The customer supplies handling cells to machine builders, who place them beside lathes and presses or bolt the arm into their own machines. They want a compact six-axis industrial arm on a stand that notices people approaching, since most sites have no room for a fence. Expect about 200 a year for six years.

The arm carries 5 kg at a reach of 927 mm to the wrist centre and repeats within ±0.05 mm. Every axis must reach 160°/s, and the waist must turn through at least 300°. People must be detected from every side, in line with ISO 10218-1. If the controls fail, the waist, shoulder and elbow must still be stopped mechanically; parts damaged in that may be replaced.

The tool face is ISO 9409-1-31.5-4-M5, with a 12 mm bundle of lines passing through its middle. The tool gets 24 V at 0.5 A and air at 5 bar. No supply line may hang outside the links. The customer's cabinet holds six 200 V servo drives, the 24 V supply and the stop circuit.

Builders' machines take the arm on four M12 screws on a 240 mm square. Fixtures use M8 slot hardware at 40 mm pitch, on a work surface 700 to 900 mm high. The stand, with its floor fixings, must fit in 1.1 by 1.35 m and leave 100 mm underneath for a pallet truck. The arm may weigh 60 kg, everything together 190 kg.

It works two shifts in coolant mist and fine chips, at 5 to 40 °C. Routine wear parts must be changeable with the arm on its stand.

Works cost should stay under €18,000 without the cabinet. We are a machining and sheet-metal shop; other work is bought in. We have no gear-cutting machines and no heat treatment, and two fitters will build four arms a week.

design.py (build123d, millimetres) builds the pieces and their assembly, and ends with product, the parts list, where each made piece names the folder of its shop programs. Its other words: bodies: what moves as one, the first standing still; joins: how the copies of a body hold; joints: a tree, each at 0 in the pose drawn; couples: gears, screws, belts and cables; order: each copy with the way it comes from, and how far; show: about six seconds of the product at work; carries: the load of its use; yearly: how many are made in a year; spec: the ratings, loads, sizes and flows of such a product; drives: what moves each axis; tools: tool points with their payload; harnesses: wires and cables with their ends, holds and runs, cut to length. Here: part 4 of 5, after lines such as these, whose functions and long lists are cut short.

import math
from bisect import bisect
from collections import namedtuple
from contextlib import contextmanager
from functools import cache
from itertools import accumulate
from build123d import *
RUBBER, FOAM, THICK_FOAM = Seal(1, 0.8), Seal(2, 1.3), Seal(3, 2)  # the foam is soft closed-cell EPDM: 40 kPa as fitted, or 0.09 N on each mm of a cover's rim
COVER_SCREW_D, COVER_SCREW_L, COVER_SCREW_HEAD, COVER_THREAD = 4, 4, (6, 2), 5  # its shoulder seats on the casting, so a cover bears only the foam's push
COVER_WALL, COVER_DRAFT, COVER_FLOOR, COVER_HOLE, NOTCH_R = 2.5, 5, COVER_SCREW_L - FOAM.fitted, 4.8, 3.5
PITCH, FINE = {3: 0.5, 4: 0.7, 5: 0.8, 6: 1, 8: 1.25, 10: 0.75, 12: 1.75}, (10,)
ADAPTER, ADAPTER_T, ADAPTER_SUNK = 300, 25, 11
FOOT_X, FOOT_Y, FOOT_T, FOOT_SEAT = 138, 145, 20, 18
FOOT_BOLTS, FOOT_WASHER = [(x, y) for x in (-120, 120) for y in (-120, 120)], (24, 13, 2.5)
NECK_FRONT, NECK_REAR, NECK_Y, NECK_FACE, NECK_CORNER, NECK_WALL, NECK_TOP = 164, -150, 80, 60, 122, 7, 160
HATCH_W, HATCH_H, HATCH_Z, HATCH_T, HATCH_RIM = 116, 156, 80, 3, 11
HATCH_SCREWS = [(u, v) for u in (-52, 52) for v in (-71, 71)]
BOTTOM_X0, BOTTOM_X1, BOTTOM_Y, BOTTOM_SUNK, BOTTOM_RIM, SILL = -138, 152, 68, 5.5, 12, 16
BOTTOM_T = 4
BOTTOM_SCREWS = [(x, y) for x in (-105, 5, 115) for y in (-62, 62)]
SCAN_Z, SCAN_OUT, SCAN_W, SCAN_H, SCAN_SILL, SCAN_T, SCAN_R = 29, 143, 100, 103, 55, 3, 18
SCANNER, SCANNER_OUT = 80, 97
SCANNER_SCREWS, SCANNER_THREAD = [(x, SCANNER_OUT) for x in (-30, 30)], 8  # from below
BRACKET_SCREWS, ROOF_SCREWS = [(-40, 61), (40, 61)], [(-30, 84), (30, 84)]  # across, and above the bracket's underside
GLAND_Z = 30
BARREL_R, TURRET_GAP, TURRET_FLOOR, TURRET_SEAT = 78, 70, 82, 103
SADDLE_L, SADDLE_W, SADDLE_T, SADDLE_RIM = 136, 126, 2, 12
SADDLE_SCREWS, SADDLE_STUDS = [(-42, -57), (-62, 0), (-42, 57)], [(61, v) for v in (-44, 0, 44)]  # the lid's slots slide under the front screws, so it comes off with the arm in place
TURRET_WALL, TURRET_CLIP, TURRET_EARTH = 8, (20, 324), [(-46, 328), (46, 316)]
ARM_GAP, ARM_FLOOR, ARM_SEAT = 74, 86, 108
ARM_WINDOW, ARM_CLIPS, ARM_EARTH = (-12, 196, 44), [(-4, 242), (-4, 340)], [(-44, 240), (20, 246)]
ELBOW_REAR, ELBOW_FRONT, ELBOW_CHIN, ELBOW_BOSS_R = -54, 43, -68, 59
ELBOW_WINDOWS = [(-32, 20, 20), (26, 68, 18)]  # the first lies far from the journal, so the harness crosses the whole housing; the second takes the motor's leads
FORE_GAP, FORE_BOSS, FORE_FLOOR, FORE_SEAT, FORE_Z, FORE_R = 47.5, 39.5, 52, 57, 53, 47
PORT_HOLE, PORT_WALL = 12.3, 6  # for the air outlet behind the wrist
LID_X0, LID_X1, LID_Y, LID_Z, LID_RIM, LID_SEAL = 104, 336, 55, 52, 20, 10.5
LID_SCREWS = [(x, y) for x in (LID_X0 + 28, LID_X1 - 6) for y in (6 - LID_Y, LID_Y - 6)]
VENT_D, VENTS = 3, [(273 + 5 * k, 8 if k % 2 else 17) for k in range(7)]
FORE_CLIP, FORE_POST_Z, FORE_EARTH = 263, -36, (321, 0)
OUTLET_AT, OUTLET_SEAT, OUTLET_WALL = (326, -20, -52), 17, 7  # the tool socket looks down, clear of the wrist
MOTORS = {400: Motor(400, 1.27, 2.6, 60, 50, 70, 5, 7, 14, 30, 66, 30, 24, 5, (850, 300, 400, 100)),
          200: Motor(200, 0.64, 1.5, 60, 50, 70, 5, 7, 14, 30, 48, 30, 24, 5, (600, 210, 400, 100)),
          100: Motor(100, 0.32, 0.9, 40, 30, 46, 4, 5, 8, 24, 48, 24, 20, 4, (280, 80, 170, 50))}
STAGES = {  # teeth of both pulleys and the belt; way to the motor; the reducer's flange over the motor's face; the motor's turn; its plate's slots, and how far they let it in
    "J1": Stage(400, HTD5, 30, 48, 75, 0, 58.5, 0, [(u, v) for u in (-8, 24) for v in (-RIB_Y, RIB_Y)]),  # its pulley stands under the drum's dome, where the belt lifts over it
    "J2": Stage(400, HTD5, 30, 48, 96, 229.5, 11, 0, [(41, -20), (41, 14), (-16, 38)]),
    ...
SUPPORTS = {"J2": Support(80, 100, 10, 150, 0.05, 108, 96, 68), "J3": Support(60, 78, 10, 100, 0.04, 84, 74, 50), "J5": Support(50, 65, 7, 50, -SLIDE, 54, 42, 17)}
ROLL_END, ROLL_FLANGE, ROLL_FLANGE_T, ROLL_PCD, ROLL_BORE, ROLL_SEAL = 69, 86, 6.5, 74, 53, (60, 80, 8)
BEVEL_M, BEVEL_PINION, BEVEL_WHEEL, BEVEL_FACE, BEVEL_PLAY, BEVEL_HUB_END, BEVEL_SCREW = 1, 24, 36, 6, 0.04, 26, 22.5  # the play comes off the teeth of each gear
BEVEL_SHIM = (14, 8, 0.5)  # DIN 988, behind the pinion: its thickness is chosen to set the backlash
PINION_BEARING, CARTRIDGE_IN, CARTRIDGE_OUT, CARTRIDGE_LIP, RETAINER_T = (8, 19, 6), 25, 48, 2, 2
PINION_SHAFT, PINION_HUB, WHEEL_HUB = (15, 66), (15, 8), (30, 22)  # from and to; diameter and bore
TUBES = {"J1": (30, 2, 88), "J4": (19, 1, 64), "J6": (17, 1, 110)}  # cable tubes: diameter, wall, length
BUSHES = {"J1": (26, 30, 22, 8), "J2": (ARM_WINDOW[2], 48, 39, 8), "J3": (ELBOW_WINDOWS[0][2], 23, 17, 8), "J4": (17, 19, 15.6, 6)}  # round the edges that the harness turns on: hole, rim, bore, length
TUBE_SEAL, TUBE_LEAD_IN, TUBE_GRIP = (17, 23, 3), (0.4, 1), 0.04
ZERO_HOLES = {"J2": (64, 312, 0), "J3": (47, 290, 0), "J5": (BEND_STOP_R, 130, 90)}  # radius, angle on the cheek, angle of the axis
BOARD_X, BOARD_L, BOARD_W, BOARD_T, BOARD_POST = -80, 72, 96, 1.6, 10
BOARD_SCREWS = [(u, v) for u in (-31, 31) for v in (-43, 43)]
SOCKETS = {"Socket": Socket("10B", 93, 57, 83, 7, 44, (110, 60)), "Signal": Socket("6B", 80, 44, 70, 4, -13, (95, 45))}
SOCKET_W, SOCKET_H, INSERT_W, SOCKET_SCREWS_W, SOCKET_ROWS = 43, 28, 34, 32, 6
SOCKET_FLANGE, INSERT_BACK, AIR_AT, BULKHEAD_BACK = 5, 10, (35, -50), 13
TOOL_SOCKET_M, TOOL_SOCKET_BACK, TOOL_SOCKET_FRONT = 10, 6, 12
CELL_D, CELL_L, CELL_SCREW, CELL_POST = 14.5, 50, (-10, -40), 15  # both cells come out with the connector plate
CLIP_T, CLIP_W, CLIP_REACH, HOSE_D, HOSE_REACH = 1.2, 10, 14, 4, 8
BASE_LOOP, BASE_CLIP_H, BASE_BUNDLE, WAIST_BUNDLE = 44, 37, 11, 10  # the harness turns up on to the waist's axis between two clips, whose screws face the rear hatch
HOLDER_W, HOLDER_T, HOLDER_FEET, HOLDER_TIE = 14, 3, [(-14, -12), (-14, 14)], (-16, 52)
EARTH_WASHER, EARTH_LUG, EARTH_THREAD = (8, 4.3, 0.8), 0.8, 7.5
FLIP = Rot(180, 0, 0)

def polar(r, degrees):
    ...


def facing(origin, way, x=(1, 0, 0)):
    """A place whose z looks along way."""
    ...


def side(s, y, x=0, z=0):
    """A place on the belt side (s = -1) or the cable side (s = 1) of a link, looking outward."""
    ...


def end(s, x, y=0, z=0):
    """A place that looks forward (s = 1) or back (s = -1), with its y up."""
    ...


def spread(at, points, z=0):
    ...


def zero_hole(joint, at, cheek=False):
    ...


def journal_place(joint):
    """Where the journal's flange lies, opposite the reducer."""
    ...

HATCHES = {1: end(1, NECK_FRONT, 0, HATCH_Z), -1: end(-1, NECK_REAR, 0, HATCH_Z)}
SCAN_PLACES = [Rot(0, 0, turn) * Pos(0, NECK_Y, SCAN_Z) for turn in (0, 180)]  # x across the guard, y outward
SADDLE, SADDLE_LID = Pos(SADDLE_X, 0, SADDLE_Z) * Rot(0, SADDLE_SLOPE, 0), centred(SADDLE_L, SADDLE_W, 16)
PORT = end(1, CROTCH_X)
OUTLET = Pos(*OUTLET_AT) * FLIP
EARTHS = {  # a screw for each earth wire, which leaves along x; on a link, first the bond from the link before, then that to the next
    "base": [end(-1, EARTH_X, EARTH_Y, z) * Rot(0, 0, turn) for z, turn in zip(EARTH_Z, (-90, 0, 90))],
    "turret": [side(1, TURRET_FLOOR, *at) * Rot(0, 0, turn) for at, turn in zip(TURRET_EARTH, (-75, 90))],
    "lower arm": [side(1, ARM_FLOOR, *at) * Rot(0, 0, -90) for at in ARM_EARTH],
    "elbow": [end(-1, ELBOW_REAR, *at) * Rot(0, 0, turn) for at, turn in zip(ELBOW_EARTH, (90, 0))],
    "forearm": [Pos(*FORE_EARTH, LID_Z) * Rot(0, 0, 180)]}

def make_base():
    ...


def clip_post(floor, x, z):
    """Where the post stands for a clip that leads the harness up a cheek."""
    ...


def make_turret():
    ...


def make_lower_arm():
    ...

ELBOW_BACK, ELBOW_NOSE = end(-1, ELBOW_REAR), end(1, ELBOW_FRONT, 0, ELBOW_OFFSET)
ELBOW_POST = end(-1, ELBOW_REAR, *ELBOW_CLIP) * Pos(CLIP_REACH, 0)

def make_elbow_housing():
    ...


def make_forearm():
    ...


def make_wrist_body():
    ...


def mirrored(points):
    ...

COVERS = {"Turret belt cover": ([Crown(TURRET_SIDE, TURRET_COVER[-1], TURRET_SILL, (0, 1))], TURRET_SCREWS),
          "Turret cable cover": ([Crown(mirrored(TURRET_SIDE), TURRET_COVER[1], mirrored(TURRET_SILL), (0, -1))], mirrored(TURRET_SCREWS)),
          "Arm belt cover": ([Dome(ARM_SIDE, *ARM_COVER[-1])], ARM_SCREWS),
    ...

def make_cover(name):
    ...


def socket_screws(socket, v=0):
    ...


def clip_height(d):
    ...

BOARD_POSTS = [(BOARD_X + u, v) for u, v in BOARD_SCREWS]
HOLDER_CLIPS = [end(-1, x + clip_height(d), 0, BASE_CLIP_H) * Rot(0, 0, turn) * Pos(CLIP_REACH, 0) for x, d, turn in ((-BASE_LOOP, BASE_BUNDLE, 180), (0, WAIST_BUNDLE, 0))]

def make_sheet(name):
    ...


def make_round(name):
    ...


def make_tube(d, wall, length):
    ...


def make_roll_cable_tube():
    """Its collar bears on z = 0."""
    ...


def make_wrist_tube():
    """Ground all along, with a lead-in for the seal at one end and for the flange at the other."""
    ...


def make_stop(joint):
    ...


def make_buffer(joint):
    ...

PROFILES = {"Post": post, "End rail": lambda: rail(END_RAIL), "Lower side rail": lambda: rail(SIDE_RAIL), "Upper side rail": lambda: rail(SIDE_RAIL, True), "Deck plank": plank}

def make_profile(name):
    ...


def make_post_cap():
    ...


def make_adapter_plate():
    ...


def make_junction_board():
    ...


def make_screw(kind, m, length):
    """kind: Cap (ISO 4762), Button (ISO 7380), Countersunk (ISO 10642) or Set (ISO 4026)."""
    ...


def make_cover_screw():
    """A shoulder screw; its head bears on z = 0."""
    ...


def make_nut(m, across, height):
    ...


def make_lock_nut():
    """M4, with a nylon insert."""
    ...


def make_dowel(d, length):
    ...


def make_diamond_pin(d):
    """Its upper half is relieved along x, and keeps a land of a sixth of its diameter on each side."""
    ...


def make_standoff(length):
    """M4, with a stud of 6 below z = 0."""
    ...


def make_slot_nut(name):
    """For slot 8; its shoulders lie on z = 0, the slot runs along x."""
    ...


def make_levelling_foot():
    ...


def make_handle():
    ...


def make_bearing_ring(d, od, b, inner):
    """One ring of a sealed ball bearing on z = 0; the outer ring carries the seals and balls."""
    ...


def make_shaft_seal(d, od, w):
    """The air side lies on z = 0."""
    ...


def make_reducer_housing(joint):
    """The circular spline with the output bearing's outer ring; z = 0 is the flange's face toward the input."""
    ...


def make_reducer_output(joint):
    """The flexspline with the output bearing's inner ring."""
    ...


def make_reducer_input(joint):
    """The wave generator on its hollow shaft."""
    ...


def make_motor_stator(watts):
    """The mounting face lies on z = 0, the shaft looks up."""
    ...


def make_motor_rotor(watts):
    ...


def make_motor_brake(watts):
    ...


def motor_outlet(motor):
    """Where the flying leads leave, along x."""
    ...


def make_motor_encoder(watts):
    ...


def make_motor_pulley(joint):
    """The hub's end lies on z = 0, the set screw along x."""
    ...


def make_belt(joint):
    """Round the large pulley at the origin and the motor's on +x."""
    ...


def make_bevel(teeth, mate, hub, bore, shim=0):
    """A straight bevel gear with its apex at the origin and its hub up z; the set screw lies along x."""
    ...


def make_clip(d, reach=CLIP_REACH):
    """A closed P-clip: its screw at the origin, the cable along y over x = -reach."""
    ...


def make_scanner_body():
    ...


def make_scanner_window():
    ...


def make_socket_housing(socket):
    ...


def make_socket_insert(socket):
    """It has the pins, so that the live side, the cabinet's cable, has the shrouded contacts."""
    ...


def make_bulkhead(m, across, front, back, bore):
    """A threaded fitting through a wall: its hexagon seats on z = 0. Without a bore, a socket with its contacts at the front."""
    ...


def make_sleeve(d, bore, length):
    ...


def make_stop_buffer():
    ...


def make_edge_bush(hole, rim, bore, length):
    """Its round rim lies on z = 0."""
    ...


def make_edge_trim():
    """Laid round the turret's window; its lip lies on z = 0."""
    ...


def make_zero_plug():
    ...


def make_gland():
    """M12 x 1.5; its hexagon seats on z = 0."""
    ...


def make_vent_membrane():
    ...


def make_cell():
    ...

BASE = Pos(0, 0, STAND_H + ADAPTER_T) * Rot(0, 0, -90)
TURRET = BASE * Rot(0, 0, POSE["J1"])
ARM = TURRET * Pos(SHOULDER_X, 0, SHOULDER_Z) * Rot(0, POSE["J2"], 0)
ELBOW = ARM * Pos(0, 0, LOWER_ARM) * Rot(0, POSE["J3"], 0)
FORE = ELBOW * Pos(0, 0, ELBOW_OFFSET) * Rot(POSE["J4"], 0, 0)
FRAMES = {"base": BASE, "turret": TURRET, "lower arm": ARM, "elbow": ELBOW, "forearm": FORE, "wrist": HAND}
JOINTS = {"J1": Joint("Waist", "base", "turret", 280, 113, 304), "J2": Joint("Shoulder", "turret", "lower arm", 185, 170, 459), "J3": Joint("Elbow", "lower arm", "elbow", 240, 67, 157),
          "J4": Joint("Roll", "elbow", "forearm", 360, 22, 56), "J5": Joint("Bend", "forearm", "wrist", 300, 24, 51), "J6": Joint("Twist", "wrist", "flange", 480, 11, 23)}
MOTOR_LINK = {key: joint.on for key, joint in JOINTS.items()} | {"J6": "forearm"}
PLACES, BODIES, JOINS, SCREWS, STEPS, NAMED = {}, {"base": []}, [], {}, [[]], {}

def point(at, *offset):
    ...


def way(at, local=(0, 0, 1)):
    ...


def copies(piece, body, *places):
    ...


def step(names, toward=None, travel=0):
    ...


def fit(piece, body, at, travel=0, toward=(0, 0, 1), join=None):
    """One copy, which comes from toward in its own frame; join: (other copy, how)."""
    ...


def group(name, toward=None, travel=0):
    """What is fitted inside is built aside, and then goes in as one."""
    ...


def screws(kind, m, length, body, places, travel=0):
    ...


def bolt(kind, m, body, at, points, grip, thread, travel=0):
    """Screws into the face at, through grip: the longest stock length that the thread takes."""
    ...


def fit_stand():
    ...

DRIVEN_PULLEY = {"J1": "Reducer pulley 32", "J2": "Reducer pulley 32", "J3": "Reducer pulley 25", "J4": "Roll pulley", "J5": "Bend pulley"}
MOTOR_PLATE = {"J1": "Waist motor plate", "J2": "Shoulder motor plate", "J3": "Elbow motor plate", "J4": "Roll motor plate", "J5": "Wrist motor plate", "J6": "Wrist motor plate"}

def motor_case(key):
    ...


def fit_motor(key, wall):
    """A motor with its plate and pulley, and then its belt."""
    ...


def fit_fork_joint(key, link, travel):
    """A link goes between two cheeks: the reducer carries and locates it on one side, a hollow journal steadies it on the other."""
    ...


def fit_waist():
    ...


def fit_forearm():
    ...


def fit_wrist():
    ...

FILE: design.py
# ---------------------------------------------------------------- covers, clips, sockets and scanners
def close(cover, gasket, body, seat, points, seal=FOAM, plate=None, travel=70, turned_over=False):
    """A cover on its gasket; plate: thickness, screw size and length of thread of a metal one, which is screwed down hard."""
    step(copies(gasket, body, seat * Pos(0, 0, seal.free) * FLIP if turned_over else seat), way(seat), travel)
    if callable(cover):
        with group(cover.__name__[4:].replace("_", " "), way(seat), travel):
            cover(seat * Pos(0, 0, seal.fitted))
    else:
        fit(cover, body, seat * Pos(0, 0, seal.fitted), travel)
    if plate:
        t, m, thread = plate
        bolt("Button", m, body, seat, points, seal.fitted + t, thread, travel)
    else:
        cover_screws(body, seat, points, travel)


def cover_screws(body, seat, points, travel=70):
    step(copies("Cover screw", body, *spread(seat, points, COVER_SCREW_L)), way(seat), travel)


def fit_turret_lid():
    """It slides in from behind, under the barrel and the heads of the front screws."""
    fit("Turret lid", "turret", TURRET * SADDLE * Pos(0, 0, THICK_FOAM.fitted), SADDLE_L + 30, (-1, 0, 0))
    cover_screws("turret", TURRET * SADDLE, SADDLE_SCREWS, 120)


def bulkhead(piece, nut, body, at, wall, inside=40):
    fit(piece, body, at, 40)
    fit(nut, body, at * Pos(0, 0, -wall) * FLIP, inside)


def fit_cell(foot, s):
    """In its clip; s is the side on which its leads leave."""
    with group(f"cell {len(PLACES.get('Backup cell', ())) + 1}", way(foot), 40):
        clip = fit("Cell clip", "base", foot)
        fit("Backup cell", "base", foot * side(s, 0, -CLIP_REACH, clip_height(CELL_D)), CELL_L, join=(clip, "clamp"))


def fit_connector_plate(at):
    face = at * Pos(0, 0, HATCH_T)
    fit("Connector plate", "base", at)
    for name, socket in SOCKETS.items():
        step(copies(f"{name} housing", "base", face * Pos(0, socket.v)) + copies(f"{name} insert", "base", face * Pos(0, socket.v)), way(at), 60)
        bolt("Cap", 4, "base", face, socket_screws(socket, socket.v), SOCKET_FLANGE, HATCH_T + 6)
        step(copies("Lock nut M4", "base", *(nut * FLIP for nut in spread(at, socket_screws(socket, socket.v)))), way(at * FLIP), 40)
    bulkhead("Air bulkhead", "Nut M12x1", "base", face * Pos(*AIR_AT), HATCH_T)
    foot = at * facing((*CELL_SCREW, 0), (0, 0, -1), (0, 1, 0))
    top = foot * Pos(0, 0, 2 * CLIP_T + CELL_POST)
    fit_cell(foot, 1)
    fit(f"Standoff M4x{CELL_POST}", "base", foot * Pos(0, 0, 2 * CLIP_T), 40)
    bolt("Button", 4, "base", at, [CELL_SCREW], HATCH_T, 2 * CLIP_T + 7)
    fit_cell(top, -1)
    bolt("Button", 4, "base", top, [(0, 0)], 2 * CLIP_T, 6)


def fit_forearm_lid(at):
    (x0, high), (_, low), (x1, _) = VENTS[0], VENTS[1], VENTS[-1]
    wall = at * side(-1, LID_Y - COVER_WALL, (x0 + x1) / 2) * Rot(-COVER_DRAFT, 0, 0)
    lid = fit("Forearm lid", "forearm", at)
    fit("Vent membrane", "forearm", wall * Pos(0, (low + high) / 2) * FLIP, 30, join=(lid, "glue"))


TRAY = BASE * Pos(0, 0, BOTTOM_SUNK - RUBBER.fitted)  # the bottom cover's inner face
BOARD = TRAY * Pos(BOARD_X, 0, BOARD_POST)
Clip = namedtuple("Clip", "body foot post d")
CLIPS = {"base": Clip("base", TRAY * HOLDER_CLIPS[0], 0, BASE_BUNDLE),
         "waist": Clip("base", TRAY * HOLDER_CLIPS[1], 0, WAIST_BUNDLE),
         "turret": Clip("turret", TURRET * clip_post(TURRET_FLOOR, *TURRET_CLIP), 10, WAIST_BUNDLE),
         "neck": Clip("lower arm", ARM * clip_post(ARM_FLOOR, *ARM_CLIPS[0]), 10, 9),
         "cheek": Clip("lower arm", ARM * clip_post(ARM_FLOOR, *ARM_CLIPS[1]), 10, 9),
         "elbow": Clip("elbow", ELBOW * ELBOW_POST, 20, 8),
         "forearm": Clip("forearm", FORE * Pos(FORE_CLIP, CLIP_REACH, FORE_POST_Z) * Rot(0, 0, 90), 65, 7)}


def clip_seat(clip):
    """On a post the harness's clip stands back to back on that of the air hose."""
    return clip.foot * Pos(0, 0, clip.post and clip.post + 2 * CLIP_T)


def fit_cable_guides():
    """What the harness is laid on: edge guards, posts for the clips, and the earth screws' washers."""
    fit("Edge trim", "turret", TURRET * side(1, TURRET_FLOOR), 40, join=("Turret-1", "glue"))
    fit("Shoulder edge bush", "lower arm", ARM * side(1, ARM_FLOOR, *ARM_WINDOW[:2]), 40, join=("Lower arm-1", "press"))
    fit("Elbow edge bush", "elbow", ELBOW * end(-1, ELBOW_REAR, *ELBOW_WINDOWS[0][:2]), 40, join=("Elbow housing-1", "press"))
    for key, clip in CLIPS.items():
        if clip.post:
            fit(f"Standoff M4x{clip.post}", clip.body, clip.foot, 110)
    for link, places in EARTHS.items():
        NAMED[link, "earth"] = [fit("Serrated washer M4", link, FRAMES[link] * at, 40) for at in places]


def fasten_harness():
    """Once it is laid: its clips and earth lugs. Then the axes are zeroed, and the gauge holes plugged."""
    for key, clip in reversed(CLIPS.items()):
        top, travel = clip_seat(clip), 110 if clip.post else 180
        if clip.post:
            NAMED[key, "hose"] = fit("Hose clip", clip.body, top * FLIP, travel, (0, 0, -1))
        NAMED[key] = fit(f"Cable clip {clip.d}", clip.body, top, travel)
        bolt("Button", 4, clip.body, top, [(0, 0)], 2 * CLIP_T, 8 if clip.post else 6, travel)
    for link, places in EARTHS.items():
        screws("Button", 4, 8, link, [FRAMES[link] * at * Pos(0, 0, EARTH_WASHER[2] + EARTH_LUG) for at in places])
    for key in ZERO_HOLES:
        link = JOINTS[key].on
        fit("Sealing plug", link, zero_hole(key, FRAMES[link] * journal_place(key), cheek=True).at, 40, join=(f"{link.capitalize()}-1", "press"))


def fit_bottom_cover():
    under, seat = TRAY * FLIP, BASE * Pos(0, 0, BOTTOM_SUNK) * FLIP
    fit("Bottom gasket", "base", seat, 40)
    with group("bottom cover", way(seat), 120):
        fit("Bottom cover", "base", TRAY * Pos(0, 0, -BOTTOM_T))
        step(copies(f"Standoff M3x{BOARD_POST}", "base", *spread(TRAY, BOARD_POSTS)), way(TRAY), 30)
        bolt("Countersunk", 3, "base", under, BOARD_POSTS, BOTTOM_T, 4)
        fit("Junction board", "base", BOARD, 30)
        bolt("Button", 3, "base", BOARD, BOARD_SCREWS, BOARD_T, 4.5)
        fit("Harness holder", "base", TRAY, 30)
        bolt("Countersunk", 4, "base", under, mirrored(HOLDER_FEET), BOTTOM_T, 6)
    bolt("Countersunk", 4, "base", seat, BOTTOM_SCREWS, RUBBER.fitted + BOTTOM_T, 6)


def fit_scanners():
    for k, place in enumerate(SCAN_PLACES, 1):
        at = BASE * place
        wall, floor = at * facing((0, 0, 0), (0, 1, 0), (-1, 0, 0)), at * Pos(0, 0, SCAN_T)
        bulkhead("Cable gland", "Nut M12x1.5", "base", wall * Pos(0, GLAND_Z), NECK_WALL, 20)
        fit("Scanner roof", "base", at * Pos(0, 0, SCAN_H) * Rot(0, 180, 0), 160, (0, 1, 0))
        bolt("Button", 5, "base", wall, ROOF_SCREWS, SCAN_T, NECK_WALL + 1, 160)
        with group(f"scanner {k}", way(wall), 160):
            fit("Scanner guard", "base", at * side(-1, -SCAN_OUT), 160, (0, 0, -1), (fit("Scanner bracket", "base", at), "weld"))
            step(copies("Scanner body", "base", floor) + copies("Scanner window", "base", floor), way(floor), 120)
            bolt("Button", 4, "base", floor * FLIP, mirrored(SCANNER_SCREWS), SCAN_T, SCANNER_THREAD - 1)
        bolt("Button", 5, "base", wall, BRACKET_SCREWS, SCAN_T, NECK_WALL + 1, 160)

def fit_arm():
    fit_waist()
    fit_fork_joint("J2", "Lower arm", 220)
    fit_motor("J2", 8)
    fit_fork_joint("J3", "Elbow housing", 180)
    fit_motor("J3", 8)
    fit_forearm()
    fit_motor("J4", 8)
    bulkhead("Air bulkhead", "Nut M12x1", "forearm", FORE * PORT, PORT_WALL)
    fit_wrist()
    for key in ("J5", "J6"):
        fit_motor(key, 7)
    fit_scanners()
    fit_bottom_cover()
    fit_cable_guides()
    fasten_harness()
    fit_turret_lid()
    for s, plate in ((-1, fit_connector_plate), (1, "Front plate")):
        close(plate, "Hatch gasket", "base", BASE * HATCHES[s], HATCH_SCREWS, RUBBER, (HATCH_T, 4, 7))
    for link, body, seat in (("Turret", "turret", TURRET_SEAT), ("Arm", "lower arm", ARM_SEAT), ("Forearm", "forearm", FORE_SEAT)):
        for s, kind in ((-1, "belt"), (1, "cable")):
            cover = "Forearm cover" if link == "Forearm" else f"{link} {kind} cover"
            close(cover, f"{link} gasket", body, FRAMES[body] * side(s, seat), COVERS[cover][1], turned_over=s > 0)
    close("Elbow cover", "Elbow gasket", "elbow", ELBOW * ELBOW_BACK, COVERS["Elbow cover"][1])
    close(fit_forearm_lid, "Forearm lid gasket", "forearm", FORE * Pos(0, 0, LID_Z), LID_SCREWS)


fit_stand()
with group("arm", [0, 0, 1], 100):
    fit_arm()
for foot_bolt in FOOT_BOLTS:
    fit("Washer M12", "base", BASE * Pos(*foot_bolt, FOOT_SEAT), 40)
    bolt("Cap", 12, "base", BASE, [foot_bolt], FOOT_SEAT + FOOT_WASHER[2], ADAPTER_T - 1)


def placed(name, piece):
    return [at * piece for at in PLACES[name]]


if __name__ == "__main__":
    assembly = Compound(children=[
        *placed("Upper side rail", make_profile("Upper side rail")),  # Upper side rail
        *placed("Slot nut", make_slot_nut("Slot nut")),  # Slot nut
        *placed("Slot bar 40", make_slot_nut("Slot bar 40")),  # Slot bar 40
        *placed("Slot bar 60", make_slot_nut("Slot bar 60")),  # Slot bar 60
        *placed("Deck plank", make_profile("Deck plank")),  # Deck plank
        *placed("End rail", make_profile("End rail")),  # End rail
        *placed("Post", make_profile("Post")),  # Post
        *placed("Deck gusset", make_sheet("Deck gusset")),  # Deck gusset
        *placed("Corner bracket", make_sheet("Corner bracket")),  # Corner bracket
        *placed("Lower side rail", make_profile("Lower side rail")),  # Lower side rail
        *placed("Foot plate", make_sheet("Foot plate")),  # Foot plate
        *placed("Levelling foot", make_levelling_foot()),  # Levelling foot
        *placed("Nut M12", make_nut(12, 18, 10.8)),  # Nut M12
        *placed("Anchor", make_sheet("Anchor")),  # Anchor
        *placed("Post cap", make_post_cap()),  # Post cap
        *placed("Side panel", make_sheet("Side panel")),  # Side panel
        *placed("End panel", make_sheet("End panel")),  # End panel
        *placed("Handle", make_handle()),  # Handle
        *placed("Adapter plate", make_adapter_plate()),  # Adapter plate
        *placed("Dowel 6x20", make_dowel(6, 20)),  # Dowel 6x20
        *placed("Base", make_base()),  # Base
        *placed("Waist circular spline", make_reducer_housing("J1")),  # Waist circular spline
        *placed("Waist flexspline", make_reducer_output("J1")),  # Waist flexspline
        *placed("Waist wave generator", make_reducer_input("J1")),  # Waist wave generator
        *placed("Reducer pulley 32", make_round("Reducer pulley 32")),  # Reducer pulley 32
        *placed("Diamond pin 3", make_diamond_pin(3)),  # Diamond pin 3
        *placed("Diamond pin 4", make_diamond_pin(4)),  # Diamond pin 4
        *placed("Diamond pin 5", make_diamond_pin(5)),  # Diamond pin 5
        *placed("Dowel 5x16", make_dowel(5, 16)),  # Dowel 5x16
        *placed("Diamond pin 6", make_diamond_pin(6)),  # Diamond pin 6
        *placed("Waist stop", make_stop("J1")),  # Waist stop
        *placed("Stop buffer", make_stop_buffer()),  # Stop buffer
        *placed("Stator 400 W", make_motor_stator(400)),  # Stator 400 W
        *placed("Brake 400 W", make_motor_brake(400)),  # Brake 400 W
        *placed("Encoder 400 W", make_motor_encoder(400)),  # Encoder 400 W
        *placed("Rotor 400 W", make_motor_rotor(400)),  # Rotor 400 W
        *placed("Waist motor plate", make_sheet("Waist motor plate")),  # Waist motor plate
        *placed("Pulley 5M 30", make_motor_pulley("J1")),  # Pulley 5M 30
        *placed("Waist belt", make_belt("J1")),  # Waist belt
        *placed("Nut M4", make_nut(4, 7, 3.2)),  # Nut M4
        *placed("Turret", make_turret()),  # Turret
        *placed("Waist cable tube", make_tube(*TUBES["J1"])),  # Waist cable tube
        *placed("Waist edge bush", make_edge_bush(*BUSHES["J1"])),  # Waist edge bush
        *placed("Turret lid gasket", make_sheet("Turret lid gasket")),  # Turret lid gasket
        *placed("Turret lid", make_sheet("Turret lid")),  # Turret lid
        *placed("Lower arm", make_lower_arm()),  # Lower arm
        *placed("Inner ring 80", make_bearing_ring(*SUPPORTS["J2"][:3], inner=True)),  # Inner ring 80
        *placed("Outer ring 80", make_bearing_ring(*SUPPORTS["J2"][:3], inner=False)),  # Outer ring 80
        *placed("Shoulder circular spline", make_reducer_housing("J2")),  # Shoulder circular spline
        *placed("Shoulder flexspline", make_reducer_output("J2")),  # Shoulder flexspline
        *placed("Shoulder wave generator", make_reducer_input("J2")),  # Shoulder wave generator
        *placed("Shoulder stop", make_stop("J2")),  # Shoulder stop
        *placed("Shoulder buffer", make_buffer("J2")),  # Shoulder buffer
        *placed("Shoulder journal", make_round("Shoulder journal")),  # Shoulder journal
        *placed("Shoulder motor plate", make_sheet("Shoulder motor plate")),  # Shoulder motor plate
        *placed("Shoulder belt", make_belt("J2")),  # Shoulder belt
        *placed("Elbow housing", make_elbow_housing()),  # Elbow housing
        *placed("Inner ring 60", make_bearing_ring(*SUPPORTS["J3"][:3], inner=True)),  # Inner ring 60
        *placed("Outer ring 60", make_bearing_ring(*SUPPORTS["J3"][:3], inner=False)),  # Outer ring 60
        *placed("Elbow circular spline", make_reducer_housing("J3")),  # Elbow circular spline
        *placed("Elbow flexspline", make_reducer_output("J3")),  # Elbow flexspline
        *placed("Elbow wave generator", make_reducer_input("J3")),  # Elbow wave generator
        *placed("Reducer pulley 25", make_round("Reducer pulley 25")),  # Reducer pulley 25
        *placed("Elbow stop", make_stop("J3")),  # Elbow stop
        *placed("Elbow buffer", make_buffer("J3")),  # Elbow buffer
        *placed("Elbow journal", make_round("Elbow journal")),  # Elbow journal
        *placed("Stator 200 W", make_motor_stator(200)),  # Stator 200 W
        *placed("Brake 200 W", make_motor_brake(200)),  # Brake 200 W
        *placed("Encoder 200 W", make_motor_encoder(200)),  # Encoder 200 W
        *placed("Rotor 200 W", make_motor_rotor(200)),  # Rotor 200 W
        *placed("Elbow motor plate", make_sheet("Elbow motor plate")),  # Elbow motor plate
        *placed("Pulley 5M 24", make_motor_pulley("J3")),  # Pulley 5M 24
        *placed("Elbow belt", make_belt("J3")),  # Elbow belt
        *placed("Roll seal", make_shaft_seal(*ROLL_SEAL)),  # Roll seal
        *placed("Roll circular spline", make_reducer_housing("J4")),  # Roll circular spline
        *placed("Roll flexspline", make_reducer_output("J4")),  # Roll flexspline
        *placed("Roll wave generator", make_reducer_input("J4")),  # Roll wave generator
        *placed("Roll pulley", make_round("Roll pulley")),  # Roll pulley
        *placed("Forearm", make_forearm()),  # Forearm
        *placed("Roll shaft", make_round("Roll shaft")),  # Roll shaft
        *placed("Roll cable tube", make_roll_cable_tube()),  # Roll cable tube
        *placed("Roll edge bush", make_edge_bush(*BUSHES["J4"])),  # Roll edge bush
        *placed("Stator 100 W", make_motor_stator(100)),  # Stator 100 W
        *placed("Brake 100 W", make_motor_brake(100)),  # Brake 100 W
        *placed("Encoder 100 W", make_motor_encoder(100)),  # Encoder 100 W
        *placed("Rotor 100 W", make_motor_rotor(100)),  # Rotor 100 W
        *placed("Roll motor plate", make_sheet("Roll motor plate")),  # Roll motor plate
        *placed("Pulley 3M 24", make_motor_pulley("J4")),  # Pulley 3M 24
        *placed("Roll belt", make_belt("J4")),  # Roll belt
        *placed("Tool socket", make_bulkhead(TOOL_SOCKET_M, 13, TOOL_SOCKET_FRONT, TOOL_SOCKET_BACK, 0)),  # Tool socket
        *placed("Air bulkhead", make_bulkhead(12, 14, 10, BULKHEAD_BACK, 4)),  # Air bulkhead
        *placed("Nut M12x1", make_nut(12, 18, 6)),  # Nut M12x1
        *placed("Wrist body", make_wrist_body()),  # Wrist body
        *placed("Bend circular spline", make_reducer_housing("J5")),  # Bend circular spline
        *placed("Bend flexspline", make_reducer_output("J5")),  # Bend flexspline
        *placed("Bend wave generator", make_reducer_input("J5")),  # Bend wave generator
        *placed("Bend pulley", make_round("Bend pulley")),  # Bend pulley
        *placed("Pinion cartridge", make_round("Pinion cartridge")),  # Pinion cartridge
        *placed("Inner ring 8", make_bearing_ring(*PINION_BEARING, inner=True)),  # Inner ring 8
        *placed("Outer ring 8", make_bearing_ring(*PINION_BEARING, inner=False)),  # Outer ring 8
        *placed("Bearing spacer", make_round("Bearing spacer")),  # Bearing spacer
        *placed("Pinion shaft", make_round("Pinion shaft")),  # Pinion shaft
        *placed("Bevel shim", make_sleeve(*BEVEL_SHIM)),  # Bevel shim
        *placed("Bevel pinion", make_bevel(BEVEL_PINION, BEVEL_WHEEL, *PINION_HUB, BEVEL_SHIM[2])),  # Bevel pinion
        *placed("Inner ring 50", make_bearing_ring(*SUPPORTS["J5"][:3], inner=True)),  # Inner ring 50
        *placed("Outer ring 50", make_bearing_ring(*SUPPORTS["J5"][:3], inner=False)),  # Outer ring 50
        *placed("Bearing retainer", make_sheet("Bearing retainer")),  # Bearing retainer
        *placed("Wrist tube seal", make_shaft_seal(*TUBE_SEAL)),  # Wrist tube seal
        *placed("Twist circular spline", make_reducer_housing("J6")),  # Twist circular spline
        *placed("Twist flexspline", make_reducer_output("J6")),  # Twist flexspline
        *placed("Twist wave generator", make_reducer_input("J6")),  # Twist wave generator
        *placed("Bevel wheel", make_bevel(BEVEL_WHEEL, BEVEL_PINION, *WHEEL_HUB)),  # Bevel wheel
        *placed("Wrist ring", make_round("Wrist ring")),  # Wrist ring
        *placed("Tool flange", make_round("Tool flange")),  # Tool flange
        *placed("Wrist tube", make_wrist_tube()),  # Wrist tube
        *placed("Wrist motor plate", make_sheet("Wrist motor plate")),  # Wrist motor plate
        *placed("Bend belt", make_belt("J5")),  # Bend belt
        *placed("Twist belt", make_belt("J6")),  # Twist belt
        *placed("Standoff M4x10", make_standoff(10)),  # Standoff M4x10
        *placed("Cable clip 11", make_clip(11)),  # Cable clip 11
        *placed("Cable clip 10", make_clip(10)),  # Cable clip 10
        *placed("Standoff M4x20", make_standoff(20)),  # Standoff M4x20
        *placed("Cable clip 9", make_clip(9)),  # Cable clip 9
        *placed("Cable clip 8", make_clip(8)),  # Cable clip 8
        *placed("Cable clip 7", make_clip(7)),  # Cable clip 7
        *placed("Hose clip", make_clip(HOSE_D, HOSE_REACH)),  # Hose clip
        *placed("Standoff M4x65", make_standoff(65)),  # Standoff M4x65
        *placed("Cable gland", make_gland()),  # Cable gland
        *placed("Nut M12x1.5", make_nut(12, 18, 6)),  # Nut M12x1.5
        *placed("Scanner roof", make_sheet("Scanner roof")),  # Scanner roof
        *placed("Scanner bracket", make_sheet("Scanner bracket")),  # Scanner bracket
        *placed("Scanner guard", make_sheet("Scanner guard")),  # Scanner guard
        *placed("Scanner body", make_scanner_body()),  # Scanner body
        *placed("Scanner window", make_scanner_window()),  # Scanner window
        *placed("Bottom gasket", make_sheet("Bottom gasket")),  # Bottom gasket
        *placed("Bottom cover", make_sheet("Bottom cover")),  # Bottom cover
        *placed("Standoff M3x10", make_nut(3, 5.5, BOARD_POST)),  # Standoff M3x10
        *placed("Junction board", make_junction_board()),  # Junction board
        *placed("Harness holder", make_sheet("Harness holder")),  # Harness holder
        *placed("Edge trim", make_edge_trim()),  # Edge trim
        *placed("Shoulder edge bush", make_edge_bush(*BUSHES["J2"])),  # Shoulder edge bush
        *placed("Elbow edge bush", make_edge_bush(*BUSHES["J3"])),  # Elbow edge bush
        *placed("Serrated washer M4", make_sleeve(*EARTH_WASHER)),  # Serrated washer M4
        *placed("Sealing plug", make_zero_plug()),  # Sealing plug
        *placed("Hatch gasket", make_sheet("Hatch gasket")),  # Hatch gasket
        *placed("Connector plate", make_sheet("Connector plate")),  # Connector plate
        *placed("Socket housing", make_socket_housing(SOCKETS["Socket"])),  # Socket housing
        *placed("Signal housing", make_socket_housing(SOCKETS["Signal"])),  # Signal housing
        *placed("Socket insert", make_socket_insert(SOCKETS["Socket"])),  # Socket insert
        *placed("Signal insert", make_socket_insert(SOCKETS["Signal"])),  # Signal insert
        *placed("Lock nut M4", make_lock_nut()),  # Lock nut M4
        *placed("Cell clip", make_clip(CELL_D)),  # Cell clip
        *placed("Backup cell", make_cell()),  # Backup cell
        *placed("Standoff M4x15", make_nut(4, 7, CELL_POST)),  # Standoff M4x15
        *placed("Front plate", make_sheet("Front plate")),  # Front plate
        *placed("Turret gasket", make_sheet("Turret gasket")),  # Turret gasket
        *placed("Turret belt cover", make_cover("Turret belt cover")),  # Turret belt cover
        *placed("Turret cable cover", make_cover("Turret cable cover")),  # Turret cable cover
        *placed("Arm gasket", make_sheet("Arm gasket")),  # Arm gasket
        *placed("Arm belt cover", make_cover("Arm belt cover")),  # Arm belt cover
        *placed("Arm cable cover", make_cover("Arm cable cover")),  # Arm cable cover
        *placed("Forearm gasket", make_sheet("Forearm gasket")),  # Forearm gasket
        *placed("Forearm cover", make_cover("Forearm cover")),  # Forearm cover
        *placed("Elbow gasket", make_sheet("Elbow gasket")),  # Elbow gasket
        *placed("Elbow cover", make_cover("Elbow cover")),  # Elbow cover
        *placed("Forearm lid gasket", make_sheet("Forearm lid gasket")),  # Forearm lid gasket
        *placed("Forearm lid", make_cover("Forearm lid")),  # Forearm lid
        *placed("Vent membrane", make_vent_membrane()),  # Vent membrane
        *placed("Washer M12", make_sleeve(*FOOT_WASHER)),  # Washer M12
        *placed("Cover screw", make_cover_screw()),  # Cover screw
        *placed("Button screw M3x6", make_screw("Button", 3, 6)),  # Button screw M3x6
        *placed("Button screw M4x8", make_screw("Button", 4, 8)),  # Button screw M4x8
        *placed("Button screw M4x10", make_screw("Button", 4, 10)),  # Button screw M4x10
        *placed("Button screw M4x12", make_screw("Button", 4, 12)),  # Button screw M4x12
        *placed("Button screw M5x10", make_screw("Button", 5, 10)),  # Button screw M5x10
        *placed("Button screw M6x8", make_screw("Button", 6, 8)),  # Button screw M6x8
        *placed("Button screw M6x20", make_screw("Button", 6, 20)),  # Button screw M6x20
        *placed("Button screw M8x16", make_screw("Button", 8, 16)),  # Button screw M8x16
        *placed("Cap screw M3x8", make_screw("Cap", 3, 8)),  # Cap screw M3x8
        *placed("Cap screw M3x10", make_screw("Cap", 3, 10)),  # Cap screw M3x10
        *placed("Cap screw M3x12", make_screw("Cap", 3, 12)),  # Cap screw M3x12
        *placed("Cap screw M3x16", make_screw("Cap", 3, 16)),  # Cap screw M3x16
        *placed("Cap screw M3x20", make_screw("Cap", 3, 20)),  # Cap screw M3x20
        *placed("Cap screw M4x8", make_screw("Cap", 4, 8)),  # Cap screw M4x8
        *placed("Cap screw M4x10", make_screw("Cap", 4, 10)),  # Cap screw M4x10
        *placed("Cap screw M4x12", make_screw("Cap", 4, 12)),  # Cap screw M4x12
        *placed("Cap screw M4x14", make_screw("Cap", 4, 14)),  # Cap screw M4x14
        *placed("Cap screw M4x16", make_screw("Cap", 4, 16)),  # Cap screw M4x16
        *placed("Cap screw M4x20", make_screw("Cap", 4, 20)),  # Cap screw M4x20
        *placed("Cap screw M4x25", make_screw("Cap", 4, 25)),  # Cap screw M4x25
        *placed("Cap screw M5x12", make_screw("Cap", 5, 12)),  # Cap screw M5x12
        *placed("Cap screw M5x16", make_screw("Cap", 5, 16)),  # Cap screw M5x16
        *placed("Cap screw M5x20", make_screw("Cap", 5, 20)),  # Cap screw M5x20
        *placed("Cap screw M8x16", make_screw("Cap", 8, 16)),  # Cap screw M8x16
        *placed("Cap screw M8x22", make_screw("Cap", 8, 22)),  # Cap screw M8x22
        *placed("Cap screw M8x25", make_screw("Cap", 8, 25)),  # Cap screw M8x25
        *placed("Cap screw M8x30", make_screw("Cap", 8, 30)),  # Cap screw M8x30
        *placed("Cap screw M8x45", make_screw("Cap", 8, 45)),  # Cap screw M8x45
        *placed("Cap screw M12x40", make_screw("Cap", 12, 40)),  # Cap screw M12x40
        *placed("Countersunk screw M3x8", make_screw("Countersunk", 3, 8)),  # Countersunk screw M3x8
        *placed("Countersunk screw M4x10", make_screw("Countersunk", 4, 10)),  # Countersunk screw M4x10
        *placed("Set screw M3x4", make_screw("Set", 3, 4)),  # Set screw M3x4
        *placed("Set screw M4x5", make_screw("Set", 4, 5)),  # Set screw M4x5
    ])


# ================================================================ wiring, all
# The controller is a cabinet of its own; its two cables end at the sockets on the base.
#   Servo link, 200 V three-phase from the cabinet's six drives, power socket: J1, J2 2.6 A (7.8 peak, 0.34 mm2), J3 1.5 A (4.5, 0.22), J4 to J6 0.9 A (2.7, 0.13).
#   Brakes, 24 V from six outputs of the cabinet, power socket: 0.3 A each. Its two-channel stop circuit cuts the drives and drops the brakes.
#   +24 V, 0.65 A from the cabinet, signal socket: through a self-resetting fuse each to both scanners (0.25 A) and the 5 V converter.
#   Tool 24 V, 0.5 A from the cabinet's I/O supply on pins of its own, signal socket: through its own self-resetting fuse to the tool socket.
#   +5 V, 1 A from that converter: six encoders, 0.1 A each. Each has a screened cable with three leads for supply and backup, and a twisted pair for its data.
#   BAT, 3.3 V from two 3.6 V cells through Schottky diodes: keeps the encoders' turns. The scanners' outputs go by the board to the stop circuit.
#   Earth: the power socket's earth contact goes to a screw of its own in the base casting, and a bond of 1.5 mm2 crosses each of J1 to J4 from casting to
#   casting: 0.03 ohm to the forearm, through no motor plug. Each screen has its own pin on the board, which takes them, apart from 0 V, to a further screw
#   and to the signal socket's earth contact.
# Across every joint the harness lies loose and greased, without braid or ties, so that each lead twists by itself. None is over 2.5 across, which bears 720 degrees
# a metre; from clip to clip the joints ask 470 at most. If only the stretch along the axis twisted, J1 would ask 710, J3 650 and J4 610;
# at J2 it takes a slack turn in the barrel.
# The air hose is laid by itself, with a slack turn round each axis that winds and unwinds, so it mostly bends: it twists under 300 degrees a metre, and bears 450.
# Every end unplugs. The waist belt passes over the ends in the base, through the two hatches; for the roll belt the forearm's ends are drawn back through the tube.
SCANNER_LINES = {k: [f"S{k}_{line}" for line in ("OSSD1", "OSSD2", "WARN")] for k in (1, 2)}
TOOL_LINES = {"TOOL_24V": "brown", "TOOL_IN": "white", "TOOL_0V": "blue", "TOOL_OUT": "black", "SCREEN": "grey"}  # pins 1 to 4 as in IEC 60947-5-2, and the shell
ENCODER_LINES = {key: {"+5V": "red", "GND": "blue", "BAT": "orange", f"{key}_A": "green", f"{key}_B": "white", "SCREEN": "grey"} for key in JOINTS}
SUPPLY_LINES = {"24V_IN": "brown", "GND": "blue", "TOOL_24V_IN": "red", "TOOL_0V": "black"}
SCREENED_LINES = [*([f"{key}_A", f"{key}_B"] for key in JOINTS), ["TOOL_IN", "TOOL_OUT"], SCANNER_LINES[1] + SCANNER_LINES[2]]  # a screen each, from board to socket
SIGNAL_PINS = [*SUPPLY_LINES, *(net for nets in SCREENED_LINES for net in nets), "SCREEN"]  # the last is the insert's earth contact
ENCODER_PLUGS = {"J2": ("J1", "J2", "J3"), "J7": ("J4", "J5", "J6")}  # the axes on each of the board's plugs
BOARD_PLUGS = {  # nets from pin 1 on
    "J1": [*SUPPLY_LINES, *(net for nets in SCREENED_LINES for net in (*nets, "SCREEN")), "SCREEN", "SCREEN"],
    **{ref: [net for key in keys for net in ENCODER_LINES[key]] + list(TOOL_LINES) * (ref == "J7") for ref, keys in ENCODER_PLUGS.items()},
    **{f"J{2 + k}": [f"S{k}_24V", "GND", *nets] for k, nets in SCANNER_LINES.items()},
    **{f"J{4 + k}": [f"CELL{k}", "GND"] for k in (1, 2)}}
MOTOR_CABLES = {watts: {"kind": f"6x{mm2} thin-wall PTFE flex 600 V robot cable", "d": d} for watts, mm2, d in ((400, 0.34, 3.7), (200, 0.22, 3.1), (100, 0.13, 2.5))}  # phases, earth and brake
ENCODER_CABLE = {"kind": "5x0.08 screened thin-wall PTFE miniature robot cable with one twisted pair", "d": 2.5}
TOOL_CABLE = {"kind": "4x0.13 screened thin-wall PTFE miniature robot cable", "d": 2.5}
ELBOW_QUAD = {"kind": "4x0.22 thin-wall PTFE flex 600 V robot cable", "d": 2.5}  # where they cross a joint, the larger motors have a cable apart for the brake
BRAKE_PAIR = {"kind": "2x0.13 thin-wall PTFE flex 600 V robot cable", "d": 1.8}
SHOULDER_WIRE = "AWG22 PTFE flex 600 V"  # as a quad it would be too thick for the waist's twist
BOND_WIRE = "1.5 mm2 PTFE flex green-yellow"
LEAD_PLUGS = {"power": "Micro-Fit 2x3", "encoder": "PicoBlade 6"}
WIRED_AFTER = NAMED["forearm", "earth"][0]
Pair = namedtuple("Pair", "at out branch lead")  # a plug pair, and the way that the harness leaves it; length and points from the clip, and from the motor
MOTOR_PAIRS = {  # the clip, then the pairs for power and encoder: all lie right under a cover
    "J1": ("base", Pair((72, -42, 28), (-1, 0, 0), [140, (-36, -14, 16), (10, -38, 20)], [125, (134, -10, 34), (128, -40, 34)]),
           Pair((66, -42, 44), (-1, 0, 0), [140, (-36, -14, 18), (10, -38, 30)], [135, (134, -10, 38), (126, -40, 48)])),
    "J2": ("turret", Pair((-36, 98, 304), (0, 0, 1), [102, (8, 104, 350), (-24, 103, 346)], [115, (-42, 38, 238), (-40, 78, 260)]),
           Pair((-54, 98, 300), (0, 0, 1), [120, (6, 108, 352), (-36, 106, 344)], [125, (-44, 40, 236), (-49, 78, 260)])),
    "J3": ("neck", Pair((20, 111, 244), (0, 0, 1), [105, (-2, 112, 280), (10, 113, 292)], [175, (2, 18, 160), (2, 48, 174), (-2, 82, 187), (12, 106, 200)]),
           Pair((-36, 112, 236), (0, 0, 1), [105, (-8, 113, 272), (-26, 114, 280)], [180, (0, 18, 158), (-2, 50, 170), (-14, 82, 183), (-28, 106, 194)])),
    "J4": ("elbow", Pair((-78, 10, 78), (0, -1, 0), [47], [136, (24, 28, 51), (10, 34, 60), (-20, 28, 68), (-52, 27, 68), (-70, 34, 76)]),
           Pair((-88, 12, 86), (0, -1, 0), [58], [152, (24, 29, 52), (10, 36, 62), (-20, 30, 70), (-56, 29, 70), (-78, 36, 78)])),
    "J5": ("forearm", Pair((246, 10, 68), (1, 0, 0), [85, (288, 5, 52)], [135, (218, 18, 54), (250, 28, 38), (282, 30, 32)]),
           Pair((250, 26, 70), (1, 0, 0), [95, (290, 14, 52)], [130, (226, 29, 55), (250, 32, 39), (282, 31, 32)])),
    "J6": ("forearm", Pair((272, -10, 68), (1, 0, 0), [80, (300, -5, 50)], [75, (234, -22, 48)]),
           Pair((266, -26, 66), (1, 0, 0), [80, (292, -14, 50)], [73, (233, -29, 48)]))}
TOOL_PAIR = Pair((*OUTLET_AT[:2], 0), (0, 0, 1), [85, (308, -14, 32)], [45])
BONDS = {  # both ends of each: the link's earth screw, then the clip and the length and points from it
    "J1": [(1, "base", 135, (-56, 4, 84), (-104, 6, 92)), (0, "turret", 106, (6, 106, 354), (-26, 102, 360))],
    "J2": [(1, "turret", 72, (32, 96, 292)), (0, "neck", 92, (-14, 104, 272), (-36, 96, 274))],
    "J3": [(1, "cheek", 94, (8, 98, 296)), (0, "elbow", 75, (-78, -32, 82), (-64, -37, 90))],
    "J4": [(1, "elbow", 68, (-76, -14, 24)), (0, "forearm", 56, (290, 0, 44))]}


def via(frame, *points):
    return [point(frame, *p) for p in points]


def wire_end(on, by, at, **more):
    return {"on": on, "by": by, "at": point(at), "out": way(at), "row": way(at, (1, 0, 0)), **more}


def board_end(ref, **more):
    return {"board": "Junction board-1", "ref": ref, **more}


def socket_end(name):
    """The pin after the last pole is the insert's earth contact."""
    return wire_end(f"{name} housing-1", f"heavy-duty {SOCKETS[name].columns * SOCKET_ROWS + 1}", PLACES[f"{name} insert"][0] * Pos(0, 0, -INSERT_BACK) * FLIP, drawn=f"{name} insert-1", amps=10, mm2=2.5)


def earth_end(link, k):
    at = FRAMES[link] * EARTHS[link][k]
    return {"on": NAMED[link, "earth"][k], "by": "ring M4", "at": point(at, 0, 0, EARTH_WASHER[2]), "out": way(at, (1, 0, 0)), "row": way(at)}


def pair_end(body, plug, pair, s, mates):
    """One half of a plug pair: s is 1 on the arm's harness and -1 on the lead."""
    frame = FRAMES[body]
    return {"body": body, "by": plug, "at": point(frame, *pair.at), "out": way(frame, [s * c for c in pair.out]), "mates": mates, "keyed": "a marker sleeve with the axis"}


def run(body, start, length, *points, to):
    return [start, length, *via(FRAMES[body], *points), to]


def cores(lines, amps, first=1):
    """From pin first on at one end, and from pin 1 on at the other."""
    return [[net, str(first + k), str(1 + k), colour, amps * (net not in ("SCREEN", "PE"))] for k, (net, colour) in enumerate(lines.items())]


def cable(kind, start, to, its_cores):
    return kind | {"from": start, "to": to, "cores": its_cores}


def motor_cores(key, first):
    phases = {f"{key}_U": "red", f"{key}_V": "white", f"{key}_W": "black", "PE": "green-yellow"}
    brake = [[f"{key}_{line}", str(first + k), str(1 + k), colour, 0.3] for k, (line, colour) in enumerate((("BRAKE", "yellow"), ("BRAKE_0V", "violet")), 4)]
    return cores(phases, MOTORS[STAGES[key].watts].amps, first) + brake


def arm_harness():
    ends = {"power": socket_end("Socket"), "earth": earth_end("base", 2), **{f"board {ref}": board_end(ref) for ref in ENCODER_PLUGS}, "tool": pair_end("forearm", "PicoBlade 5", TOOL_PAIR, 1, "Tool.plug")}
    wires = [["PE", "power.43", "earth.1", "1.5 mm2 green-yellow"]]
    cables = [cable(TOOL_CABLE, "board J7", "tool", cores(TOOL_LINES, 0.5, BOARD_PLUGS["J7"].index("TOOL_24V") + 1))]
    holds = {key: {"by": NAMED[key], "after": NAMED[key], "at": point(clip_seat(clip), -CLIP_REACH, 0, clip_height(clip.d)), "along": way(clip.foot, (0, 1, 0))} for key, clip in CLIPS.items()}
    runs = [{"via": run("base", "power", 185, (-105, -8, 128), (-58, -16, 122), (-45, -4, 76), to="base"), "cover": "braid"},
            run("base", "power", 105, (-116, 8, 126), (-106, 32, 136), (-126, 42, 134), to="earth"),
            run("base", "board J2", 100, (-80, -16, 58), (-60, -8, 72), to="base"),
            run("base", "board J7", 100, (-80, 14, 58), (-60, 7, 72), to="base"),
            run("base", "base", 80, (-BASE_LOOP / 2, 0, 14), to="waist"),
            ["waist", 358, *via(BASE, (0, 0, 135), (0, 0, 225)), *via(TURRET, (2, 6, 258), (4, 34, 277), (8, 76, 279), (17, 98, 300)), "turret"],
            ["turret", 560, *via(TURRET, (32, 105, 360), (49, 90, 383)), *via(ARM, (6, 55, 4)), *turns(ARM * side(1, 0), 26, -10, 0.6, 26, -8), *via(ARM, (-8, 2, 100), (-12, 42, 180), (-12, 82, 199), (-5, 101, 224)), "neck"],
            {"via": ["neck", 100, "cheek"], "cover": "braid"},
            ["cheek", 290, *via(ARM, (-1, 110, 390), (0, 92, 418)), *via(ELBOW, (0, 56, 0), (-2, 0, 0), (-22, -27, 10), (-52, -32, 20), (-76, -28, 32)), "elbow"],
            ["elbow", 482, *via(ELBOW, (-88, -17, 88), (-92, -4, 114), (-74, 0, 125), (-10, 0, 125)), *via(FORE, (130, 0, 2), (210, 0, 31)), "forearm"],
            run("forearm", "forearm", *TOOL_PAIR.branch, to="tool")]
    for n, (key, (hold, *pairs)) in enumerate(MOTOR_PAIRS.items()):
        ref = next(ref for ref, keys in ENCODER_PLUGS.items() if key in keys)
        for (kind, plug), pair in zip(LEAD_PLUGS.items(), pairs):
            ends[f"{key} {kind}"] = pair_end(MOTOR_LINK[key], plug, pair, 1, f"{key} motor.{kind}")
            runs.append(run(MOTOR_LINK[key], hold, *pair.branch, to=f"{key} {kind}"))
        lines, plug = motor_cores(key, 6 * n + 1), f"{key} power"
        if key == "J2":
            wires += [[net, f"power.{a}", f"{plug}.{b}", f"{SHOULDER_WIRE} {colour}", amps] for net, a, b, colour, amps in lines[:4]]
        sets = {"J2": [(BRAKE_PAIR, lines[4:])], "J3": [(ELBOW_QUAD, lines[:4]), (BRAKE_PAIR, lines[4:])]}.get(key, [(MOTOR_CABLES[STAGES[key].watts], lines)])
        cables += [cable(kind, "power", plug, each) for kind, each in sets]
        cables.append(cable(ENCODER_CABLE, f"board {ref}", f"{key} encoder", cores(ENCODER_LINES[key], 0.1, 6 * ENCODER_PLUGS[ref].index(key) + 1)))
    for key, lugs in BONDS.items():
        for n, (screw, hold, *branch) in enumerate(lugs, 1):
            ends[f"{key} bond {n}"] = earth_end(CLIPS[hold].body, screw)
            runs.append(run(CLIPS[hold].body, hold, *branch, to=f"{key} bond {n}"))
        wires.append(["PE", f"{key} bond 1.1", f"{key} bond 2.1", BOND_WIRE])
    return {"name": "Arm", "after": WIRED_AFTER, "ends": ends, "holds": holds, "runs": runs, "wires": wires, "cables": cables}


def turns(at, r, start, count, z0, z1):
    """Points of a coil round the z of at."""
    steps = round(6 * abs(count))
    return via(at, *((*polar(r, start + 360 * count * k / steps), z0 + (z1 - z0) * k / steps) for k in range(steps + 1)))

def air_hose():
    """It is tied to the holder in the base, and clipped under the harness in each link."""
    behind = Pos(0, 0, -BULKHEAD_BACK) * FLIP
    ends = {name: wire_end(f"Air bulkhead-{k + 1}", "fitting", PLACES["Air bulkhead"][k] * behind) for k, name in enumerate(("out", "in"))}
    holds = {key: {"by": NAMED[key, "hose"], "after": NAMED[key, "hose"], "at": point(clip_seat(clip), -HOSE_REACH, 0, -clip_height(HOSE_D)), "along": way(clip.foot, (0, 1, 0))}
             for key, clip in CLIPS.items() if clip.post}
    holds["base"] = {"tie": "Harness holder-1", "at": point(TRAY, HOLDER_TIE[0], -CLIP_REACH - (HOLDER_W + HOSE_D) / 2 - 2 * HOLDER_T, HOLDER_TIE[1]), "along": way(TRAY, (1, 0, 0))}
    runs = [run("base", "in", 175, (-112, -40, 38), (-76, -56, 76), (-42, -32, 62), to="base"),
            ["base", 470, *turns(BASE, 28, -70, 0.85, 58, 90), *via(BASE, (-5, -5, 120), (-6, 4, 222)), *via(TURRET, (-3, 16, 256), (-4, 44, 269), (-2, 78, 274), (10, 91, 300)), "turret"],
            ["turret", 620, *via(TURRET, (20, 99, 356), (40, 88, 384)), *via(ARM, (-4, 60, 10)), *turns(ARM * side(1, 0), 36, -30, 0.65, 42, 10), *via(ARM, (-22, 12, 110), (-21, 46, 180), (-21, 84, 198), (-14, 97, 222)), "neck"],
            ["neck", 100, "cheek"],
            ["cheek", 420, *via(ARM, (-10, 104, 384), (-8, 92, 412)), *via(ELBOW, (-10, 64, -4)), *turns(ELBOW * side(1, 0, 0, -6), 26, -160, 0.85, 48, -8), *via(ELBOW, (-42, -33, 12), (-60, -34, 20), (-72, -33, 36)), "elbow"],
            ["elbow", 790, *via(ELBOW, (-84, -28, 88), (-92, -12, 116), (-72, -4, 125), (-10, -4, 125)), *via(FORE, (56, -12, 4)), *turns(FORE * end(1, 0), 36, 120, -1.2, 88, 180), *via(FORE, (204, 24, 22), (232, 8, 29)), "forearm"],
            run("forearm", "forearm", 92, (300, 6, 27), (326, 0, 5), to="out")]
    return {"name": "Air", "after": WIRED_AFTER, "ends": ends, "holds": holds, "runs": runs, "cables": [{"kind": "PU hose 4x2.5", "d": HOSE_D, "from": "in", "to": "out"}]}


def motor_leads(key):
    """They come on the motor."""
    link, ends, runs = MOTOR_LINK[key], {"motor": wire_end(NAMED[key, "Encoder"], "lead", motor_case(key) * end(1, *motor_outlet(MOTORS[STAGES[key].watts])))}, []
    for (kind, plug), pair in zip(LEAD_PLUGS.items(), MOTOR_PAIRS[key][1:]):
        ends[kind] = pair_end(link, plug, pair, -1, f"Arm.{key} {kind}")
        runs.append(run(link, "motor", *pair.lead, to=kind))
    return {"name": f"{key} motor", "after": WIRED_AFTER, "ends": ends, "runs": runs, "cables": [cable(MOTOR_CABLES[STAGES[key].watts], "motor", "power", motor_cores(key, 1)), cable(ENCODER_CABLE, "motor", "encoder", cores(ENCODER_LINES[key], 0.1, 7))]}


def tool_leads():
    ends = {"socket": wire_end("Tool socket-1", "lead", FORE * OUTLET * Pos(0, 0, -TOOL_SOCKET_BACK) * FLIP), "plug": pair_end("forearm", "PicoBlade 5", TOOL_PAIR, -1, "Arm.tool")}
    return {"name": "Tool", "after": WIRED_AFTER, "ends": ends, "runs": [run("forearm", "socket", *TOOL_PAIR.lead, to="plug")],
            "cables": [cable(TOOL_CABLE, "socket", "plug", cores(TOOL_LINES, 0.5))]}


def signal_harness():
    """The screens end on the board; one wire takes them on to the socket, and one to the casting."""
    board, earth = BOARD_PLUGS["J1"], len(BOARD_PLUGS["J1"])
    wires = [["SCREEN", f"board.{pin}", to, "AWG22 PTFE grey"] for pin, to in ((earth - 1, f"socket.{len(SIGNAL_PINS)}"), (earth, "earth.1"))]
    sets = [[f"{key}_{line}" for key in keys for line in "AB"] for keys in ENCODER_PLUGS.values()] + SCREENED_LINES[-2:]
    cables = [cable({"kind": "4x0.34 thin-wall PTFE flex cable", "d": 3}, "socket", "board", cores(SUPPLY_LINES, 0.65))]
    cables += [{"kind": f"{len(nets)}x0.14 screened twisted pair PTFE cable", "d": 2.4 if len(nets) == 2 else 3.8, "from": "socket", "to": "board",
               "cores": [[net, str(SIGNAL_PINS.index(net) + 1), str(board.index(net) + 1), colour, 0.05] for net, colour in zip(nets, ("white", "brown", "green", "yellow", "grey", "pink"))]} for nets in sets]
    return {"name": "Signals", "after": WIRED_AFTER, "ends": {"socket": socket_end("Signal"), "board": board_end("J1"), "earth": earth_end("base", 0)}, "wires": wires, "cables": cables,
            "runs": [run("base", "socket", 100, (-104, 0, 72), to="board"), run("base", "board", 70, (-114, 22, 44), to="earth")]}


def harnesses():
    yield from (arm_harness(), air_hose(), *map(motor_leads, JOINTS), tool_leads(), signal_harness())
    for k, (place, cell) in enumerate(zip(SCAN_PLACES, PLACES["Backup cell"]), 1):
        at, s = BASE * place, 3 - 2 * k
        yield {"name": f"Scanner {k}", "after": WIRED_AFTER, "ends": {"scanner": wire_end(f"Scanner body-{k}", "lead", at * side(-1, SCANNER / 2 - SCANNER_OUT, 0, GLAND_Z)), "board": board_end(f"J{2 + k}", fitted_in_place=True)},
               "holds": {"gland": {"by": f"Cable gland-{k}", "at": point(at, 0, 3, GLAND_Z), "along": way(at, (0, 1, 0))}},
               "runs": [["scanner", 53, "gland", 120, *via(BASE, (-15, 40 * s, 58), (-48, 24 * s, 50)), "board"]],
               "cables": [{"kind": "5x0.14 cable", "d": 4.8, "from": "scanner", "to": "board",
                           "cores": [[net, str(n), str(n), colour, 0.25] for n, (net, colour) in enumerate(zip(BOARD_PLUGS[f"J{2 + k}"], ("brown", "blue", "white", "black", "grey")), 1)]}]}
        yield {"name": f"Cell {k}", "after": WIRED_AFTER,
               "ends": {"cell": wire_end(f"Backup cell-{k}", "lead", cell * Pos(0, 0, CELL_L / 2)), "board": board_end(f"J{4 + k}", keyed="either socket will do")},
               "runs": [["cell", 155, *via(BASE, (-132, -22, 44) if k == 1 else (-116, 46, 36), (-92, -56 * s, 44), (-62, -44 * s, 46)), "board"]],
               "cables": [cable({"kind": "2x0.13 flex cable", "d": 2}, "cell", "board", cores({f"CELL{k}": "red", "GND": "black"}, 0.01))]}


# ================================================================ what each piece is made of, or bought as
WHITE, GREY, BLACK, CREAM = "#f1eff0", "#8b8e90", "#1c1d1f", "#e9dfc8"
CAST, BAR, SHEET, STEEL, PLATE = "aluminium A356", "aluminium 6061-T6", "aluminium 5052-H32", "steel C45", "mild steel S235"  # the castings come from the foundry in the T6 temper
MADE = [(CAST, f"{BLACK} paint", ["Base"]),
        (CAST, f"{GREY} paint", ["Turret", "Lower arm"]),
        (CAST, f"{WHITE} paint", ["Elbow housing", "Forearm", "Wrist body"]),
        ("ABS", f"{WHITE} plastic", list(COVERS)),
        ("ABS", "black plastic", ["Post cap"]),
        ("rubber NBR", "black rubber", ["Hatch gasket", "Bottom gasket"]),
        ("foam", "#b9babc plastic", ["Turret lid gasket", "Turret gasket", "Arm gasket", "Elbow gasket", "Forearm gasket", "Forearm lid gasket"]),
        (SHEET, f"{BLACK} paint", ["Front plate", "Connector plate"]),
        (SHEET, f"{GREY} paint", ["Turret lid"]),
        (SHEET, f"{WHITE} paint", ["End panel", "Side panel"]),
        (SHEET, "aluminium", ["Bottom cover"]),
        (PLATE, f"{BLACK} paint", ["Scanner bracket", "Scanner guard", "Scanner roof"]),
        (PLATE, "zinc steel", [*dict.fromkeys(MOTOR_PLATE.values()), "Bearing retainer", "Corner bracket", "Deck gusset", "Anchor", "Foot plate", "Harness holder", "Waist stop", "Shoulder stop"]),
        (STEEL, "zinc steel", ["Elbow stop"]),
        (BAR, "aluminium", [*dict.fromkeys(DRIVEN_PULLEY.values()), "Shoulder journal", "Elbow journal", "Pinion cartridge", "Bearing spacer", "Waist cable tube", "Roll cable tube"]),
        (BAR, f"{BLACK} paint", ["Wrist ring"]),
        (BAR, f"{CREAM} paint", ["Adapter plate"]),
        (STEEL, "steel", ["Roll shaft", "Pinion shaft"]),
        ("stainless steel 303", "stainless steel", ["Tool flange"]),
        ("stainless steel 304", "stainless steel", ["Wrist tube"]),
        ("aluminium 6063-T6", "aluminium", list(PROFILES)),
        ("FR4", "green", ["Junction board"]),
        ("acetal (POM)", "white plastic", ["Shoulder buffer", "Elbow buffer"])]


def threads(places, m, depth, male=False, pitch=0):
    """Each goes in from its place."""
    return [{"male": male, "d": m, "pitch": pitch or PITCH[m], "from": point(at), "to": point(at, 0, 0, -depth)} for at in places]


def bought(name, finish, material, grams, tapped=()):
    return {"bought": name, "finish": finish, "material": material, "grams": grams} | ({"threads": tapped} if tapped else {})
